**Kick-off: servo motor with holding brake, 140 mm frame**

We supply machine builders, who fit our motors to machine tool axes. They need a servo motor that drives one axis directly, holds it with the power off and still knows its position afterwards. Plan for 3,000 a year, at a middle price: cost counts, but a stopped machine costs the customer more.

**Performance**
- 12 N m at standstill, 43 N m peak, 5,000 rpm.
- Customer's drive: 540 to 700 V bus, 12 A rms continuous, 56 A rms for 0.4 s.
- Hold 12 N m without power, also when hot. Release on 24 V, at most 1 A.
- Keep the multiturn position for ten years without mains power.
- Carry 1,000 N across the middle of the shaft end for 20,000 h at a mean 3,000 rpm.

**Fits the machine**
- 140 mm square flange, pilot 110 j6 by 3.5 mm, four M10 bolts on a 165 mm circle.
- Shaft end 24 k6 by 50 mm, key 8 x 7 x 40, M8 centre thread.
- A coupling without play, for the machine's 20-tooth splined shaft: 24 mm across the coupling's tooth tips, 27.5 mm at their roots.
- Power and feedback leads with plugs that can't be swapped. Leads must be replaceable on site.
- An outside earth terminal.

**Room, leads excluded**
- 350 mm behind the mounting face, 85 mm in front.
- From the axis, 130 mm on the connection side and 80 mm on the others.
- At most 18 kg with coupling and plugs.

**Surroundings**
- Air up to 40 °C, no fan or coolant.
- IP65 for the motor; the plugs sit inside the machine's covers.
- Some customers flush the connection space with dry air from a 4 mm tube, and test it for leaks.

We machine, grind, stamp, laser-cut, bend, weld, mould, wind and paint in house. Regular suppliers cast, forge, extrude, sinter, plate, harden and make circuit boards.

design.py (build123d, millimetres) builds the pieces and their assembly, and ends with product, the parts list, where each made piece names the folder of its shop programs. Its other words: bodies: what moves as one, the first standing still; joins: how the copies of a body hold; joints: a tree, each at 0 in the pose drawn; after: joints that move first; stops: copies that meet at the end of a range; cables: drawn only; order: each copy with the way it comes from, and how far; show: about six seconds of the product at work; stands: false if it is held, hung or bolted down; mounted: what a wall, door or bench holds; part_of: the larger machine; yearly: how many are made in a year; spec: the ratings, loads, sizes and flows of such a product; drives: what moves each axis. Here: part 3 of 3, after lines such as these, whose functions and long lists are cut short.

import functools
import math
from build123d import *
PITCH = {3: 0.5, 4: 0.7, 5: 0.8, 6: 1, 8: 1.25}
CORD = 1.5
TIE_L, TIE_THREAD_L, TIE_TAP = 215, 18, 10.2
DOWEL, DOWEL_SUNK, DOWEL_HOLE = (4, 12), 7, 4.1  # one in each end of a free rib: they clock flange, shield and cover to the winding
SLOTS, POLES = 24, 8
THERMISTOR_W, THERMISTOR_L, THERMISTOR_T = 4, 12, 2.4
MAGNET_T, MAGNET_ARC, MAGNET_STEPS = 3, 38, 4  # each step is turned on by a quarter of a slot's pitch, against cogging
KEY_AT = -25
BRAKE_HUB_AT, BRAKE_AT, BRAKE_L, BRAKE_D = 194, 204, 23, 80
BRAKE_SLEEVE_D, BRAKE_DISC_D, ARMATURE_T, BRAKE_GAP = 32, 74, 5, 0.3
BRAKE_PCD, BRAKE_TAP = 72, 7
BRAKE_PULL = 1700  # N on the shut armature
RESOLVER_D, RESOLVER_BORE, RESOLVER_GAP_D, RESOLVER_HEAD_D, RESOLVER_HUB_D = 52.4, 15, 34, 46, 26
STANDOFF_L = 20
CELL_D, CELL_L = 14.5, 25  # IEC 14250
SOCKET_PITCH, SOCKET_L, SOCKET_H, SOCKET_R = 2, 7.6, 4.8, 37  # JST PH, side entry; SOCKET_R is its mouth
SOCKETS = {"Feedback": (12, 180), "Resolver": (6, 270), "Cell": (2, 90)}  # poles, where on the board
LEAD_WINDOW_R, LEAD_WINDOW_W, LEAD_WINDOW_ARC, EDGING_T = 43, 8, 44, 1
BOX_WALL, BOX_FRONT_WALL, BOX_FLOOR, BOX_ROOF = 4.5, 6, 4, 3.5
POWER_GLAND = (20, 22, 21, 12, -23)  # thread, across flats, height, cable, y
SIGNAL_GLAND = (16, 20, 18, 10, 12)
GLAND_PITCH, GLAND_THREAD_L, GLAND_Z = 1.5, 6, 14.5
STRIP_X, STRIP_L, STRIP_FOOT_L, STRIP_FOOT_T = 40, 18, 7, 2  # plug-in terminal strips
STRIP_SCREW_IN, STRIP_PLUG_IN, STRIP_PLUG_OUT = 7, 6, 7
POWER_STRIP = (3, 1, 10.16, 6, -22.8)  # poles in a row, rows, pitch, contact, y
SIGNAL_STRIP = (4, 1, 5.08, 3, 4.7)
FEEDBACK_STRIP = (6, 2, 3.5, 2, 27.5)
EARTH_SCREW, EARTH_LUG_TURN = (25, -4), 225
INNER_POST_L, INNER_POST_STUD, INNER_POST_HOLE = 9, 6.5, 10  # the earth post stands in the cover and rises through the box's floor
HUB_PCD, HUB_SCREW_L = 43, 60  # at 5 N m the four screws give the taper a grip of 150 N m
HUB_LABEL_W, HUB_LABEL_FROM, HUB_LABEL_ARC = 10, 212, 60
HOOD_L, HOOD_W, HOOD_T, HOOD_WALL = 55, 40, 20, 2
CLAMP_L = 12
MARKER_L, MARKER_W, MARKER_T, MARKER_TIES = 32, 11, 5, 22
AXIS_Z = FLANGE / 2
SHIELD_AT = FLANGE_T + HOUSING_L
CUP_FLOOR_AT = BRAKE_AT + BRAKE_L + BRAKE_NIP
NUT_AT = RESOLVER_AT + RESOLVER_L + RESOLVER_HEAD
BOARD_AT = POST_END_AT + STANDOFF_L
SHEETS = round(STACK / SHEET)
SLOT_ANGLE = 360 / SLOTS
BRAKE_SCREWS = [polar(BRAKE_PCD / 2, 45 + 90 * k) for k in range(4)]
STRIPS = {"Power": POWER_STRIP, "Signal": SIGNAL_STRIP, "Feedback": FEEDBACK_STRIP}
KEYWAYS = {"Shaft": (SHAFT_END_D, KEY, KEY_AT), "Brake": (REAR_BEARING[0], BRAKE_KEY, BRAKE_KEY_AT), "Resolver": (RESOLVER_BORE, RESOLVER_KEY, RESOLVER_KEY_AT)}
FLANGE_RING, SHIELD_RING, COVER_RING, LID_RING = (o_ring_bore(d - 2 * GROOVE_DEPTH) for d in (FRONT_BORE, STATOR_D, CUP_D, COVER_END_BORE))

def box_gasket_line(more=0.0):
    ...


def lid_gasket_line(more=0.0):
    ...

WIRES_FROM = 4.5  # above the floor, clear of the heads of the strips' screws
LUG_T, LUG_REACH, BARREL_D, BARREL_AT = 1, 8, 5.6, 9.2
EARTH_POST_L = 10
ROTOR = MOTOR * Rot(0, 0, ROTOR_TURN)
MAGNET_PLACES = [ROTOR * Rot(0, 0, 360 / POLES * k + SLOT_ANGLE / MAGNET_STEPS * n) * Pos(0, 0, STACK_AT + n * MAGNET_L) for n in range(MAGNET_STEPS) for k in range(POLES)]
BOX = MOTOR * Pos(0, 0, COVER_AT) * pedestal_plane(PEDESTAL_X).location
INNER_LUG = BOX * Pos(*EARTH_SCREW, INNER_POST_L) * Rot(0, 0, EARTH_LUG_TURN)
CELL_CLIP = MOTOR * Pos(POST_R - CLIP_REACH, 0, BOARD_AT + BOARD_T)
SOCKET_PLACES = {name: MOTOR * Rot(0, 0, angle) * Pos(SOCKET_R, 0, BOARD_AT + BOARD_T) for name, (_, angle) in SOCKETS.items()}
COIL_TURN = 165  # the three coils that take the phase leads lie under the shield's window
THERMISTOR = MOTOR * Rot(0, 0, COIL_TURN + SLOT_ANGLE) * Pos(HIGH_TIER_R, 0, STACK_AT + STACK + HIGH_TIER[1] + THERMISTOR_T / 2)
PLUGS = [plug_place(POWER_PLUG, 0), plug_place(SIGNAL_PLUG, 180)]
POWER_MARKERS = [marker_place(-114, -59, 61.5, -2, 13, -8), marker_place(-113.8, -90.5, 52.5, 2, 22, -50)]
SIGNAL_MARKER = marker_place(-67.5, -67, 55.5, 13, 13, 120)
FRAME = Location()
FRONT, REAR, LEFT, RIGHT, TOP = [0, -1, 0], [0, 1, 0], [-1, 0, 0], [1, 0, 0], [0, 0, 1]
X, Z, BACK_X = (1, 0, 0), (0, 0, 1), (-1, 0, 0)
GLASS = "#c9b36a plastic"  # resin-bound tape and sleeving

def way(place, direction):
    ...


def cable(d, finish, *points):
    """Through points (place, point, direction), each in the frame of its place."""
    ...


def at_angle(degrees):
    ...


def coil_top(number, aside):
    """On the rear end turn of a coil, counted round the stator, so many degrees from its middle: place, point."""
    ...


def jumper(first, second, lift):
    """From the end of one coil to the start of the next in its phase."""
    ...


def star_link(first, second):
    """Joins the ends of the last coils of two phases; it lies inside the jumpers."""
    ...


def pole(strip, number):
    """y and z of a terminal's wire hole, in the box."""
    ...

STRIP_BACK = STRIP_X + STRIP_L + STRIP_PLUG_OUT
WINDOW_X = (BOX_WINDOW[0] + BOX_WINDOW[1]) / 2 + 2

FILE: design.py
def to_strip(angle, strip, number):
    """From the shield's window through the pedestal and the box's floor into the plug of a strip."""
    y, z = pole(strip, number)
    return [(at_angle(angle), (LEAD_WINDOW_R, 0, CUP_FLOOR_AT), Z), (at_angle(angle), (LEAD_WINDOW_R, 0, CUP_FLOOR_AT + 18), Z), (BOX, (WINDOW_X - 3, 0.7 * y, -14), (0.4, y / 150, 1)),
            (BOX, (WINDOW_X, 0.83 * y, 1), (0, y / 100, 1)), (BOX, (STRIP_BACK, y, z), BACK_X), (BOX, (STRIP_X + STRIP_L - STRIP_PLUG_IN - 2, y, z), BACK_X)]


SHEATH_END = BOX_FRONT_WALL + 2


def core(d, finish, size, dy, dz, strip, number, *over):
    """From the end of a cable's sheath, just behind its gland, into a terminal."""
    y, z = pole(strip, number)
    start = (SHEATH_END, size[4] + dy, GLAND_Z + dz)
    return cable(d, finish, (BOX, start, (1, (y - start[1]) / 40, 0)), *over, (BOX, (STRIP_X, y, z), X), (BOX, (STRIP_X + 5, y, z), X))


def outer_lead(size, plug, *points):
    return cable(size[3], "black rubber", (BOX, (SHEATH_END, size[4], GLAND_Z), BACK_X), (BOX, (-size[2] - 2, size[4], GLAND_Z), BACK_X), *points, (plug, (-CLAMP_L - 1, 0, 0), X), (plug, (HOOD_L - 14, 0, 0), X))


def through_marker(place):
    return [(place, (side * MARKER_TIES / 2, 0, 0), X) for side in (-1, 1)]


def socket_end(name):
    return SOCKET_PLACES[name], (2, 0, SOCKET_H / 2), BACK_X


PHASES = [(-1, 20, 186, 2, "brown plastic"), (0, 6, 193, 1, "black plastic"), (1, -12, 200, 0, "grey plastic")]  # first coil, degrees aside, angle in the window, terminal, colour

# Rails, all from the drive in its cabinet, which also holds the stop circuit and the brake's suppressor:
#   U, V, W: inverter on a bus of 540 to 700 V, 12 A rms at standstill and 56 A rms for 0.4 s (amplitudes 17 and 79 A); power plug (1000 V 70 A), 2.5 mm2 cores,
#     power strip with its plug (1000 V 76 A), first coil of each phase; four coils in series, in star: 64 turns a phase give 70 V at 1000 rpm. Fuses and current limit are the drive's.
#   Earth: power plug, 2.5 mm2 core, earth post in the rear cover itself; box, lid, shield, housing and flange are screwed to it bare face on bare face; a second terminal stands outside on the flange.
#   Brake: 24 V, 0.71 A from the drive's brake output; a pair in the power cable, signal strip poles 3 and 4, its plug, brake coil.
#   Thermistor: the drive's temperature input; a pair in the power cable, signal strip poles 1 and 2, its plug.
#   Feedback: 8 V, 20 mA, with excitation, sine, cosine, clock and data; signal plug, thin cable, feedback strip, a lead with a plug at each end, feedback socket; resolver socket to the resolver's stator.
#   Counter: 3.6 V lithium cell, 8 uA while the drive is off; cell socket, series resistor and diode. Its two latches sense without pause up to 1 kHz, on the cell too; 5000 rpm is 83 Hz.
#     It counts quarter turns, and the resolver gives the angle within a whole turn, so the two overlap by 135 degrees each way.
CABLES = [
    outer_lead(POWER_GLAND, PLUGS[0], (FRAME, (-96.5, 117, 90), (-0.1, -1, -0.09)), (FRAME, (-104.5, 50, 82), (-0.11, -1, -0.15)), (FRAME, (-111, -20, 70), (-0.07, -1, -0.2)), *through_marker(POWER_MARKERS[0]), (POWER_MARKERS[1], (0, 0, 0), X)),
    outer_lead(SIGNAL_GLAND, PLUGS[1], (FRAME, (-89.5, 110, 54), (0.08, -1, 0)), (FRAME, (-82.5, 56, 55), (0.16, -1, 0.05)), (FRAME, (-76.5, 0, 58), (0.06, -1, 0.03)), *through_marker(SIGNAL_MARKER)),
    *[core(3, colour, POWER_GLAND, 3 * (number - 1), -1, POWER_STRIP, number) for *_, number, colour in PHASES],
    *[core(1.5, colour, POWER_GLAND, 1.5 * number - 1, 3, SIGNAL_STRIP, number, (BOX, (EARTH_SCREW[0], 3 * number - 10, 18), (1, 1, -0.2)))
      for number, colour in enumerate(("white plastic", "white plastic", "red plastic", "blue plastic"))],
    cable(3, "green and yellow plastic", (BOX, (SHEATH_END, POWER_GLAND[4] + 3, GLAND_Z - 3), (1, 1, -0.4)), (INNER_LUG, (LUG_REACH + 4, 0, BARREL_D / 2), BACK_X), (INNER_LUG, (LUG_REACH - 1, 0, BARREL_D / 2), BACK_X)),
    *[cable(3, colour, (*coil_top(first, aside), (-1 - first % 2, 0, 1.5)), (at_angle(angle), (LEAD_WINDOW_R + 1, 0, SHIELD_AT), Z), *to_strip(angle, POWER_STRIP, number)) for first, aside, angle, number, colour in PHASES],
    *[jumper(first + 3 * k, first + 3 * k + 3, 6 + 2.2 * first) for first, *_ in PHASES for k in range(3)],
    star_link(8, 9), star_link(9, 10),
    *[cable(1.2, "white plastic", (THERMISTOR, (0.6 - 1.2 * k, -THERMISTOR_L / 2, 0), (0, -1, 0.6)), (at_angle(172 - 3 * k), (LEAD_WINDOW_R + 1, 0, SHIELD_AT), Z), *to_strip(174 - 3 * k, SIGNAL_STRIP, k)) for k in range(2)],
    *[cable(1.5, colour, (at_angle(166 - 4 * k), (BRAKE_D / 2, 0, SHIELD_AT - 2), (1, 0, 1)), *to_strip(166 - 4 * k, SIGNAL_STRIP, 2 + k)) for k, colour in enumerate(("red plastic", "blue plastic"))],
    *[core(1, "grey plastic", SIGNAL_GLAND, 1.1 * (number % 6 - 2.5), 1.1 * (number // 6 - 0.5), FEEDBACK_STRIP, number) for number in range(SOCKETS["Feedback"][0])],
    cable(4, "grey plastic", (BOX, (STRIP_BACK, FEEDBACK_STRIP[4], BOX_FLOOR + WIRES_FROM + FEEDBACK_STRIP[2]), X), (BOX, (WINDOW_X + 1, 23, 0), (0.25, -0.45, -1)), (BOX, (88.5, 4, -24), (0.2, -0.6, -1)), socket_end("Feedback")),
    cable(2.4, "grey plastic", (at_angle(270), (RESOLVER_HEAD_D / 2 - 3, 0, NUT_AT), (1, 0, 0.7)), (at_angle(270), (SOCKET_R + 2, 0, BOARD_AT - 12), X), (at_angle(270), (SOCKET_R + 10, 0, BOARD_AT - 4), Z), socket_end("Resolver")),
    *[cable(1, colour, (CELL_CLIP, (-2 * k, CELL_L / 2, CELL_D / 2), (0, 1, 0)), (CELL_CLIP, (-5 - 2 * k, 40, 6), (-0.3, 1, -0.1)), (SOCKET_PLACES["Cell"], (9, -6 + k, 3.5), (0, 1, -0.2)), socket_end("Cell")) for k, colour in enumerate(("red plastic", "black plastic"))],
]

# ---------------------------------------------------------------- product


def copies(name, count):
    return [f"{name}-{k + 1}" for k in range(count)]


def made(name, material, finish, **more):
    return {name: {"folder": name.lower().replace(" ", "_"), "material": material, "finish": finish, **more}}


def bought(name, material, finish, grams, *threads, **more):
    return {"bought": name, "material": material, "finish": finish, "grams": grams, **({"threads": list(threads)} if threads else {}), **more}


def thread(male, d, start, end, pitch=None, at=(0, 0)):
    return {"male": male, "d": d, "pitch": pitch or PITCH[d], "from": [*at, start], "to": [*at, end]}


def put(names, direction=None, travel=30):
    names = [names] if isinstance(names, str) else names
    return {"put": names, "from": direction, "travel": travel} if direction else {"put": names}


def plug_in(name):
    return put(f"{name} lead plug-1", way(SOCKET_PLACES[name], X), 8)


def in_place(names, how):
    return {"put": [names] if isinstance(names, str) else names, "in_place": how}


BLACK, BARE, DIE_CAST, GRAVITY_CAST = "#2a2a30 paint", "aluminium", "aluminium A380", "aluminium A356"
FRONT_BEARING_TYPE = "deep groove ball bearing 6206-2Z/C3, 30 x 62 x 16, polyurea ester grease for 160 C"
REAR_BEARING_TYPE = "deep groove ball bearing 6204-2Z/C3, 20 x 47 x 14, polyurea ester grease for 160 C"
BRAKE = "permanent magnet holding brake 18 N m (15 N m at 120 C), 24 V 0.71 A, pulls in over 0.5, body 80 x 38 with four M4 on 72 in its back, spigot 47, bore 20"
RESOLVER = "frameless resolver size 21, 2 poles (one cycle a turn), 6 minutes of arc, 7 V 8 kHz, bore 15 with keyway"
WIRE = "coil of enamelled copper wire, 16 turns of 4 x 0.8, taped, class F 700 V 17 A"
PLUG = "rectangular power plug 40 x 55 x 20 with split zinc hood and cable clamp, coding A, 3 poles and earth 1000 V 70 A, 4 signal poles"
SIGNAL_LEAD_PLUG = "rectangular signal plug 40 x 55 x 20 with split zinc hood and cable clamp, coding B, 12 poles 50 V 5 A"
AIR = "push-in pneumatic fitting M5, 4 mm tube, with blanking plug"
STRIP_RATINGS = {"Power": "3 poles, pitch 10.16, 1000 V 76 A", "Signal": "4 poles, pitch 5.08, 400 V 12 A", "Feedback": "12 poles in two rows, pitch 3.5, 160 V 8 A"}
OUTER_LUG = "crimp ring terminal M5, yellow, 4-6 mm2, bent 90 degrees"
STATOR, CORE, MAGNETS = copies("Stator lamination", SHEETS), copies("Rotor lamination", SHEETS), copies("Magnet", POLES * MAGNET_STEPS)
LINERS, WEDGES = copies("Slot liner", SLOTS), copies("Slot wedge", SLOTS)
INNER_COILS, OUTER_COILS = copies("Inner coil", SLOTS // 4), copies("Outer coil", SLOTS // 4)
COIL_SLOTS = [(coil, round(COIL_TURN / SLOT_ANGLE) + 4 * k + 2 * tier) for tier, coils in enumerate((INNER_COILS, OUTER_COILS)) for k, coil in enumerate(coils)]
KEY_SIDE = way(ROTOR, X)

product = {
    "name": "Synchronous servo motor, 140 mm flange, 12 N m, with holding brake and multiturn resolver",
    "yearly": 3000,
    "part_of": "machine tool axis",
    "stands": False,
    "mounted": ["Front flange-1"],
    "pieces": {
        **made("Front flange", GRAVITY_CAST, BLACK, inside=BARE),  # the mounting face is masked and stays bare
        **made("Housing", "aluminium 6063-T6", BLACK),
        **made("Rear shield", DIE_CAST, BLACK),
        **made("Rear cover", GRAVITY_CAST, BLACK),
        **made("End lid", DIE_CAST, BLACK),
        **made("Terminal box", DIE_CAST, BARE),
        **made("Box lid", DIE_CAST, BARE),
        **made("Tie bolt", "bolt steel 23MnB4", "blackened steel", threads=[thread(True, 6, TIE_THREAD_L - TIE_L, -TIE_L)]),
        **made("Label plate", "aluminium 5052-H32", BLACK),
        **made("Stator lamination", "electrical steel M400-50A", "grey steel"),
        **made("Rotor lamination", "electrical steel M400-50A", "grey steel"),
        **made("Slot liner", "PET", "white plastic"),
        **made("Slot wedge", "PET", "white plastic"),
        **made("Shaft", "steel C45", "bright steel"),
        **made("Balancing plate", "brass C360", "brass"),
        **made("Magnet carrier", "brass C360", "brass"),
        **made("Clamp collar", "steel C45", "zinc steel"),
        **made("Hub", "alloy steel 42CrMo4", "#68625c steel"),  # bar as sold, quenched and tempered: it yields at 650 MPa
        **made("Feedback board", "FR4", "green"),
        "Inner coil": bought(WIRE + ", straight end turns", "copper", "copper", 100),
        "Outer coil": bought(WIRE + ", flared end turns", "copper", "copper", 100),
        "End turn tape": bought("glass insulating tape 0.3 x 25, class F", "glass fibre", GLASS, 5),
        "Dowel": {"bought": f"ISO2338 {DOWEL[0]}x{DOWEL[1]}"},
        "Window edging": bought("silicone edge trim, L section 6 x 2 x 1, cut to length", "silicone", "black rubber", 0.7),
        "Thermistor": bought("NTC winding thermistor 10 k, sleeved bead, 155 C", "epoxy", "brown plastic", 0.5),
        "Magnet": bought("sintered neodymium arc magnet N38SH, R40 x 3 x 25, 38 degrees", "neodymium", "nickel", 15.5),  # magnetised on the finished rotor, north and south in turn
        "Rotor band": bought("glass banding tape 0.3 mm with epoxy resin", "glass fibre", GLASS, 17),
        "Counter magnet": bought("neodymium disc magnet 12 x 3, N38SH, magnetised across its diameter", "neodymium", "nickel", 2.5),
        "Shaft key": bought("parallel key DIN6885 A 8 x 7 x 40, steel C45", "steel C45", "bright steel", 16.8),
        "Brake key": bought("parallel key DIN6885 A 6 x 6 x 20, steel C45", "steel C45", "bright steel", 5.3),
        "Resolver key": bought("parallel key DIN6885 A 3 x 3 x 14, steel C45", "steel C45", "bright steel", 0.9),
        "Front bearing inner ring": bought(FRONT_BEARING_TYPE, "bearing steel 100Cr6", "bright steel", 60),
        "Front bearing outer ring": bought(FRONT_BEARING_TYPE, "bearing steel 100Cr6", "bright steel", 140),
        "Rear bearing inner ring": bought(REAR_BEARING_TYPE, "bearing steel 100Cr6", "bright steel", 33),
        "Rear bearing outer ring": bought(REAR_BEARING_TYPE, "bearing steel 100Cr6", "bright steel", 77),
        "Shaft seal": bought("rotary shaft seal 30 x 52 x 7, type AS, FKM", "rubber FKM", "#5a2018 rubber", 19),
        "Preload spring": bought("wave spring washer for bearing 6206, 61.6 x 52.3 x 0.7, free height 4.4, 120 N at 2.8", "spring steel", "bright steel", 4.6, flexible=True),
        "Shaft circlip": bought("shaft circlip DIN 471 30 x 1.5, groove 28.6 x 1.6", "spring steel", "blackened spring steel", 3.2, flexible=True),
        **{f"{name} O-ring": {"bought": f"ORING {bore:g}x{CORD}"} for name, bore in (("Flange", FLANGE_RING), ("Shield", SHIELD_RING), ("Cover", COVER_RING), ("Lid", LID_RING))},
        **{name: bought(f"O-ring {math.floor(line().wire().length / math.pi - CORD)} x {CORD}, NBR 70", "rubber NBR", "black rubber", 0.7) for name, line in (("Box gasket", box_gasket_line), ("Lid gasket", lid_gasket_line))},
        "Brake magnet": bought(BRAKE, "steel", "zinc steel", 720, *[thread(False, 4, BRAKE_L, BRAKE_L - BRAKE_TAP, at=place) for place in BRAKE_SCREWS]),
        "Brake armature": bought(BRAKE, "steel", "grey steel", 165),
        "Brake hub": bought(BRAKE, "steel", "blackened steel", 255),
        "Brake shim": bought("shim ring DIN 988 20 x 28 x 0.5", "steel", "bright steel", 1.2),
        "Resolver stator": bought(RESOLVER, "laminated steel and copper", "steel", 130),
        "Resolver rotor": bought(RESOLVER, "laminated steel and copper", "copper", 90),
        "Resolver nut": {"bought": "ISO4035 M12x1"},
        "Resolver clamp": bought("servo mount cleat M4, 12 x 2.8, with heel", "steel", "zinc steel", 2),
        "Board standoff": bought("brass board pillar M3, 20 high, stud 6, hexagon 5.5", "brass", "brass", 4.4, thread(True, 3, 0, -6), thread(False, 3, STANDOFF_L, STANDOFF_L - 6.5)),
        **{f"{name} socket": bought(f"JST PH board socket, side entry, {poles} poles, 100 V 2 A", "PA6", "white plastic", 0.1 * poles) for name, (poles, _) in SOCKETS.items()},
        **{f"{name} lead plug": bought(f"JST PH keyed plug with crimp contacts, {poles} poles, 100 V 2 A", "PA6", "white plastic", 0.1 * poles) for name, (poles, _) in SOCKETS.items()},
        "Cell": bought("primary lithium thionyl chloride cell 1/2 AA, high-temperature type for 130 C, 3.6 V 900 mAh, with leads", "steel", "blue plastic", 9),
        "Cell clip": bought("nylon P-clip 14.2 mm, 10 wide, M3", "PA6", "black plastic", 1, flexible=True),
        **{f"{name} {part}": bought(f"plug-in terminal strip with spring clamps, {STRIP_RATINGS[name]}", material, finish, grams)
           for name, masses in (("Power", (14, 1.5)), ("Signal", (5, 0.4)), ("Feedback", (5, 0.2)))
           for (part, material, finish), grams in zip((("strip", "PA6-GF30 V0", "green plastic"), ("terminal", "brass", "tin")), masses)},
        **{f"{name} strip plug": bought(f"keyed plug with crimp contacts for a plug-in terminal strip, {STRIP_RATINGS[name]}", "PA6-GF30 V0", "green plastic", grams) for name, grams in zip(STRIPS, (8, 2, 3))},
        **{f"{name} strip screw": {"bought": "ISO7045 M3x6"} for name in STRIPS},
        "Inner earth post": bought("brass earthing pillar M4, 9 high, stud 6.5, hexagon 7", "brass", "nickel", 3, thread(True, 4, 0, -INNER_POST_STUD), thread(False, 4, INNER_POST_L, INNER_POST_L - INNER_POST_STUD - 0.5)),
        "Inner earth lug": bought("bare crimp ring terminal M4, 2.5 mm2", "copper", "tin", 0.9),
        "Power gland": bought("EMC brass cable gland M20 x 1.5, 22 across flats, cable 8 to 12 mm, IP68", "brass", "nickel", 40, thread(True, POWER_GLAND[0], 0, -GLAND_THREAD_L, GLAND_PITCH)),
        "Signal gland": bought("EMC brass cable gland M16 x 1.5, 20 across flats, cable 6 to 10 mm, IP68", "brass", "nickel", 32, thread(True, SIGNAL_GLAND[0], 0, -GLAND_THREAD_L, GLAND_PITCH)),
        "Air fitting": bought(AIR, "brass", "nickel", 6, thread(True, 5, 0, -4)),
        "Air plug": bought(AIR, "acetal (POM)", "#1f6f9f plastic", 0.7),
        "Earth post": bought("brass earthing pillar M5, 10 high, stud 7.5, hexagon 8", "brass", "nickel", 4.6, thread(True, 5, 0, -7.5), thread(False, 5, EARTH_POST_L, EARTH_POST_L - 8)),
        "Earth lug": bought(OUTER_LUG, "copper", "tin", 1.6),
        "Earth lug sleeve": bought(OUTER_LUG, "PVC", "#d99a1c plastic", 0.3),
        "Earth washer": bought("spring lock washer M5, DIN 127 B, 5.1 x 9.2 x 1.2", "zinc steel", "zinc steel", 0.36),
        "Inner earth washer": bought("spring lock washer M4, DIN 127 B, 4.1 x 7.6 x 0.9", "zinc steel", "zinc steel", 0.19),
        "Earth screw": {"bought": "ISO4762 M5x8", "finish": "blackened steel"},
        "End lid screw": {"bought": "ISO7045 M4x12", "finish": "blackened steel"},
        "Hub screw": {"bought": f"ISO4762 M5x{HUB_SCREW_L}", "finish": "steel"},
        "Brake screw": {"bought": "ISO4762 M4x10"},
        "Resolver screw": {"bought": "ISO4762 M4x10"},
        "Board screw": {"bought": "ISO7045 M3x6"},
        "Cell clip screw": {"bought": "ISO7045 M3x8"},
        "Box screw": {"bought": "ISO4762 M4x12"},
        "Box lid screw": {"bought": "ISO4762 M4x14"},
        "Inner earth screw": {"bought": "ISO7045 M4x8", "finish": "brass"},
        "Rating label": bought("self-adhesive rating label 76 x 31, polyester film", "PET", "white plastic", 0.6),
        "Hub label": bought("self-adhesive label 28 x 10, polyester film", "PET", "white plastic", 0.07),
        "Hot surface sign": bought("self-adhesive warning sign ISO 7010 W017, hot surface, triangle 50 wide, polyester film for 150 C", "PET", "#f2c200 plastic", 0.3),
        "Plug cover": bought(PLUG, "zinc", "#a89c90 nickel", 22),
        "Plug shell": bought(PLUG, "zinc", "#a89c90 nickel", 58),
        "Plug insert": bought(PLUG, "PC", "light grey plastic", 18),
        "Power plug clamp": bought(PLUG, "zinc", "zinc steel", 8),
        "Signal plug cover": bought(SIGNAL_LEAD_PLUG, "zinc", "#a89c90 nickel", 22),
        "Signal plug shell": bought(SIGNAL_LEAD_PLUG, "zinc", "#a89c90 nickel", 58),
        "Signal plug insert": bought(SIGNAL_LEAD_PLUG, "PC", "light grey plastic", 16),
        "Signal plug clamp": bought(SIGNAL_LEAD_PLUG, "zinc", "zinc steel", 8),
        "Marker holder": bought("cable marker tag 32 x 11 for cable ties", "PA6", "white plastic", 1.5),
        "Power cable tie": bought("cable tie 2.5 x 100, nylon, on 12 mm", "PA6", "white plastic", 0.3, flexible=True),
        "Signal cable tie": bought("cable tie 2.5 x 100, nylon, on 10 mm", "PA6", "white plastic", 0.3, flexible=True),
    },
    "bodies": {
        "frame": ["Front flange-1"],
        "rotor": ["Shaft-1", "Shaft key-1", "Brake key-1", "Resolver key-1", *copies("Balancing plate", 2), *CORE, *MAGNETS, "Rotor band-1", "Front bearing inner ring-1", "Shaft circlip-1", "Rear bearing inner ring-1",
                  "Brake hub-1", "Brake shim-1", "Resolver rotor-1", "Resolver nut-1", "Magnet carrier-1", "Counter magnet-1", "Clamp collar-1", "Hub-1", *copies("Hub screw", 4), "Hub label-1"],
        "armature": ["Brake armature-1"],
    },
    # The resolver's nut and the screws of brake, resolver, board and hub are set with thread locker, which is not listed
    "joins": [
        *[[a, b, "weld"] for a, b in zip(STATOR, STATOR[1:])],  # six laser seams along the grooves
        *[[sheet, "Housing-1", "press"] for sheet in STATOR],  # the housing is shrunk on
        *[[dowel, "Housing-1", "press"] for dowel in copies("Dowel", 2)],
        *[[liner, STATOR[SHEETS // 2], "glue"] for liner in LINERS],  # the impregnating resin bonds liners, coils and wedges
        *[[part[(slot + side) % SLOTS], coil, "glue"] for coil, slot in COIL_SLOTS for side in (0, SLOTS // POLES) for part in (LINERS, WEDGES)],
        ["Thermistor-1", "Inner coil-1", "glue"], *[[tape, coil, "glue"] for tape in copies("End turn tape", 2) for coil in OUTER_COILS],
        ["Window edging-1", "Rear shield-1", "glue"],
        *[[part, "Shaft-1", "press"] for part in [*CORE, *copies("Balancing plate", 2)]],
        *[[magnet, CORE[int((k // POLES + 0.5) * SHEETS / MAGNET_STEPS)], "glue"] for k, magnet in enumerate(MAGNETS)],
        *[["Rotor band-1", under, "glue"] for under in [*MAGNETS, *copies("Balancing plate", 2)]],  # the band's resin cures on them
        *[[f"{name} key-1", "Shaft-1", "press"] for name in KEYWAYS],
        ["Front bearing inner ring-1", "Shaft-1", "press"], ["Rear bearing inner ring-1", "Shaft-1", "press"],
        ["Shaft seal-1", "Front flange-1", "press"],
        ["Magnet carrier-1", "Shaft-1", "glue"], ["Counter magnet-1", "Magnet carrier-1", "glue"],
        ["Clamp collar-1", "Shaft-1", "press"],  # a clamp: its slit lets it spring over the shaft, and the hub's taper squeezes it tight
        *[[plug, fitting, "press"] for plug, fitting in zip(copies("Air plug", 2), copies("Air fitting", 2))],  # the fitting's collet grips it
        *[[f"{name} socket-1", "Feedback board-1", "solder"] for name in SOCKETS],
        *[[f"{name} lead plug-1", f"{name} socket-1", "press"] for name in SOCKETS],  # a friction lock that a hand pulls out
        *[[f"{name} strip plug-1", f"{name} strip-1", "press"] for name in STRIPS],  # likewise
        ["Box gasket-1", "Terminal box-1", "glue"], ["Lid gasket-1", "Box lid-1", "glue"],  # they stay in their grooves when the box is opened
        ["Cell-1", "Cell clip-1", "clamp"],
        ["Label plate-1", "Housing-1", "glue"], ["Rating label-1", "Label plate-1", "glue"], ["Hub label-1", "Hub-1", "glue"], ["Hot surface sign-1", "End lid-1", "glue"],
        ["Power cable tie-1", "Marker holder-1", "tie"], ["Power cable tie-2", "Marker holder-2", "tie"], ["Signal cable tie-1", "Marker holder-3", "tie"], ["Signal cable tie-2", "Marker holder-3", "tie"],
    ],
    "joints": [
        {"name": "shaft", "type": "hinge", "on": "frame", "moves": "rotor", "at": [0, 0, AXIS_Z], "axis": FRONT, "after": {"brake": BRAKE_GAP}},
        {"name": "brake", "type": "slide", "on": "rotor", "moves": "armature", "at": [0, BRAKE_AT, AXIS_Z], "axis": FRONT, "range": [0, BRAKE_GAP]},
    ],
    "stops": [{"joint": "brake", "at": 0, "between": ["Brake armature-1", "Brake magnet-1"]}, {"joint": "brake", "at": BRAKE_GAP, "between": ["Brake armature-1", "Brake hub-1"]}],
    "drives": [
        {"joint": "shaft", "by": ["Inner coil-1", "Magnet-1"], "rated": 12, "peak": 43, "speed": 5000 * 6, "brake": True},
        # The magnet stands on the frame and pulls the armature shut across the gap; its coil cancels the pull, and the flat spring opens it
        {"joint": "brake", "by": ["Brake magnet-1", "Brake armature-1"], "with": "shaft", "rated": BRAKE_PULL, "peak": BRAKE_PULL, "speed": 10},
    ],
    "cables": CABLES,
    # The tie bolts are tightened to 4 N m and the brake's screws to 2.5 N m: the castings don't bear the full torque of their class
    "order": [
        {"group": "stator", "steps": [put(STATOR[0]), *[put(sheet, REAR, 1) for sheet in STATOR[1:]], put(LINERS, REAR, 105), in_place(OUTER_COILS, "wound"), in_place(INNER_COILS, "wound"), put(WEDGES, REAR, 126), put("Thermistor-1", REAR, 10),
                                     in_place(copies("End turn tape", 2), "wound")]},
        # The housing is hot, and the stack drops onto its shoulder; its angle is taken up when the resolver is set
        {"group": "housing", "steps": [put("Housing-1"), put("@stator", REAR, 180), put("Dowel-1", FRONT, 15), put("Dowel-2", REAR, 15)]},
        {"group": "flange", "steps": [put("Front flange-1"), put("Flange O-ring-1", REAR), put("Preload spring-1", REAR)]},
        {"group": "shield", "steps": [put("Rear shield-1"), put("Window edging-1", REAR, 45), put("Shield O-ring-1", FRONT), put("Cover O-ring-1", REAR, 60)]},
        {"group": "core", "steps": [put(CORE[0]), *[put(sheet, REAR, 1) for sheet in CORE[1:]]]},  # stacked on a mandrel
        # The motor is built on its shaft, which the nest holds by its free end, so that no press force passes the bearings
        put("Shaft-1"), put("Balancing plate-1", REAR, 230), put("@core", REAR, 225),  # the stack goes on hot
        *[put(magnet, way(place * Rot(0, 0, MAGNET_ARC / 2), X), 8) for magnet, place in zip(MAGNETS, MAGNET_PLACES)], put("Balancing plate-2", REAR, 130), in_place("Rotor band-1", "wound"),
        put(["Front bearing inner ring-1", "Front bearing outer ring-1"], FRONT, 90), put("Shaft circlip-1", FRONT, 70),
        put("Brake key-1", KEY_SIDE), put(["Brake hub-1", "Brake armature-1", "Brake magnet-1"], REAR, 100), put("Brake shim-1", REAR, 60),
        put(["Rear bearing inner ring-1", "Rear bearing outer ring-1"], REAR, 60), put("Resolver key-1", KEY_SIDE), put("Resolver rotor-1", REAR, 45), put("Resolver nut-1", REAR, 20),
        put("@shield", REAR, 90), put(copies("Brake screw", 4), REAR, 70),  # the brake's gap lies open in front of the shield, and is checked with a feeler now
        put("@housing", FRONT, 275), put("@flange", FRONT, 90), put("Rear cover-1", REAR, 100), put(copies("Tie bolt", 4), REAR, 220),
        # The collar takes about 500 N: the shaft's bare rear end stands on the anvil, which reaches it through the open cover
        put("Shaft seal-1", FRONT, 70), put("Shaft key-1", KEY_SIDE), put("Clamp collar-1", FRONT, 50),
        # The motor is bolted shut before the resolver's zero is set, with direct current in the winding; what error is left is written to the board's memory
        put("Resolver stator-1", REAR, 70), put(copies("Resolver clamp", 3), REAR, 50), put(copies("Resolver screw", 3), REAR, 60),
        put("Magnet carrier-1", REAR, 40), put("Counter magnet-1", REAR, 40), put(copies("Board standoff", 3), REAR, 55),
        {"group": "board", "steps": [put("Feedback board-1"), put([f"{name} socket-1" for name in SOCKETS], REAR)]},
        put("@board", REAR), put(copies("Board screw", 2), REAR),
        {"group": "cell", "steps": [put("Cell clip-1"), put("Cell-1", TOP)]},
        put("@cell", REAR), put("Cell clip screw-1", REAR),
        *[plug_in(name) for name in SOCKETS],
        {"group": "box", "steps": [
            put("Terminal box-1"), put("Box gasket-1", RIGHT, 10),
            *[step for name, (poles, rows, *_) in STRIPS.items() for step in (put([f"{name} strip-1", *copies(f"{name} terminal", poles * rows)], LEFT), put(copies(f"{name} strip screw", 2), LEFT))],
            put(["Power gland-1", "Signal gland-1"], FRONT)]},
        put("Inner earth post-1", LEFT), put("@box", LEFT), put(copies("Box screw", 4), LEFT, 40),
        put("Inner earth lug-1", LEFT), put("Inner earth washer-1", LEFT), put("Inner earth screw-1", LEFT),
        # The crimped leads of winding, thermistor and brake have passed the shield's window, and are snapped into their plugs
        *[put(f"{name} strip plug-1", REAR, STRIP_PLUG_IN + 2) for name in STRIPS],
        {"group": "end lid", "steps": [put("End lid-1"), put("Lid O-ring-1", FRONT)]},
        put("@end lid", REAR), put(copies("End lid screw", 4), REAR),
        put(["Air fitting-2", "Air plug-2"], TOP),
        {"group": "box lid", "steps": [put("Box lid-1"), put("Lid gasket-1", RIGHT, 10)]},
        put("@box lid", LEFT), put(copies("Box lid screw", 4), LEFT), put(["Air fitting-1", "Air plug-1"], FRONT),
        put("Hub-1", FRONT, 40), put(copies("Hub screw", 4), FRONT, 70),
        put("Earth post-1", LEFT), put(["Earth lug-1", "Earth lug sleeve-1"], LEFT), put("Earth washer-1", LEFT), put("Earth screw-1", LEFT),
        put("Hot surface sign-1", REAR), put("Label plate-1", TOP), put("Rating label-1", TOP), put("Hub label-1", way(ROTOR * Rot(0, 0, HUB_LABEL_FROM + HUB_LABEL_ARC / 2), X), 10),
        put(["Plug cover-1", "Plug shell-1", "Plug insert-1", "Power plug clamp-1"], way(PLUGS[0], Z)),
        put([f"Signal plug {part}-1" for part in ("cover", "shell", "insert", "clamp")], way(PLUGS[1], (0, 0, -1))),
        *[put(f"Marker holder-{k + 1}", way(place, Z), 8) for k, place in enumerate([*POWER_MARKERS, SIGNAL_MARKER])],
        in_place(copies("Power cable tie", 2) + copies("Signal cable tie", 2), "tied"),
    ],
    "show": [{"move": {"brake": BRAKE_GAP}, "seconds": 0.5}, {"move": {"shaft": 720}, "seconds": 2.5}, {"move": {"shaft": 630}, "seconds": 0.8}, {"move": {"shaft": 0}, "seconds": 2}, {"move": {"brake": 0}, "seconds": 0.5}],
    "spec": {
        "grams": 14200 + 1000,
        "volts": 700, "ip": 65,  # volts: the inverter's bus; ip: of the motor, not of its two plugs
        "mates": [["Front flange-1", "PCD 165"], ["Shaft-1", "M8"]],
        "loads": [{"joint": "shaft", "newton_metres": 43}, {"on": "Hub-1", "newtons": 1000, "way": [0, 0, -1], "at": [0, KEY_AT, AXIS_Z]}],
    },
}
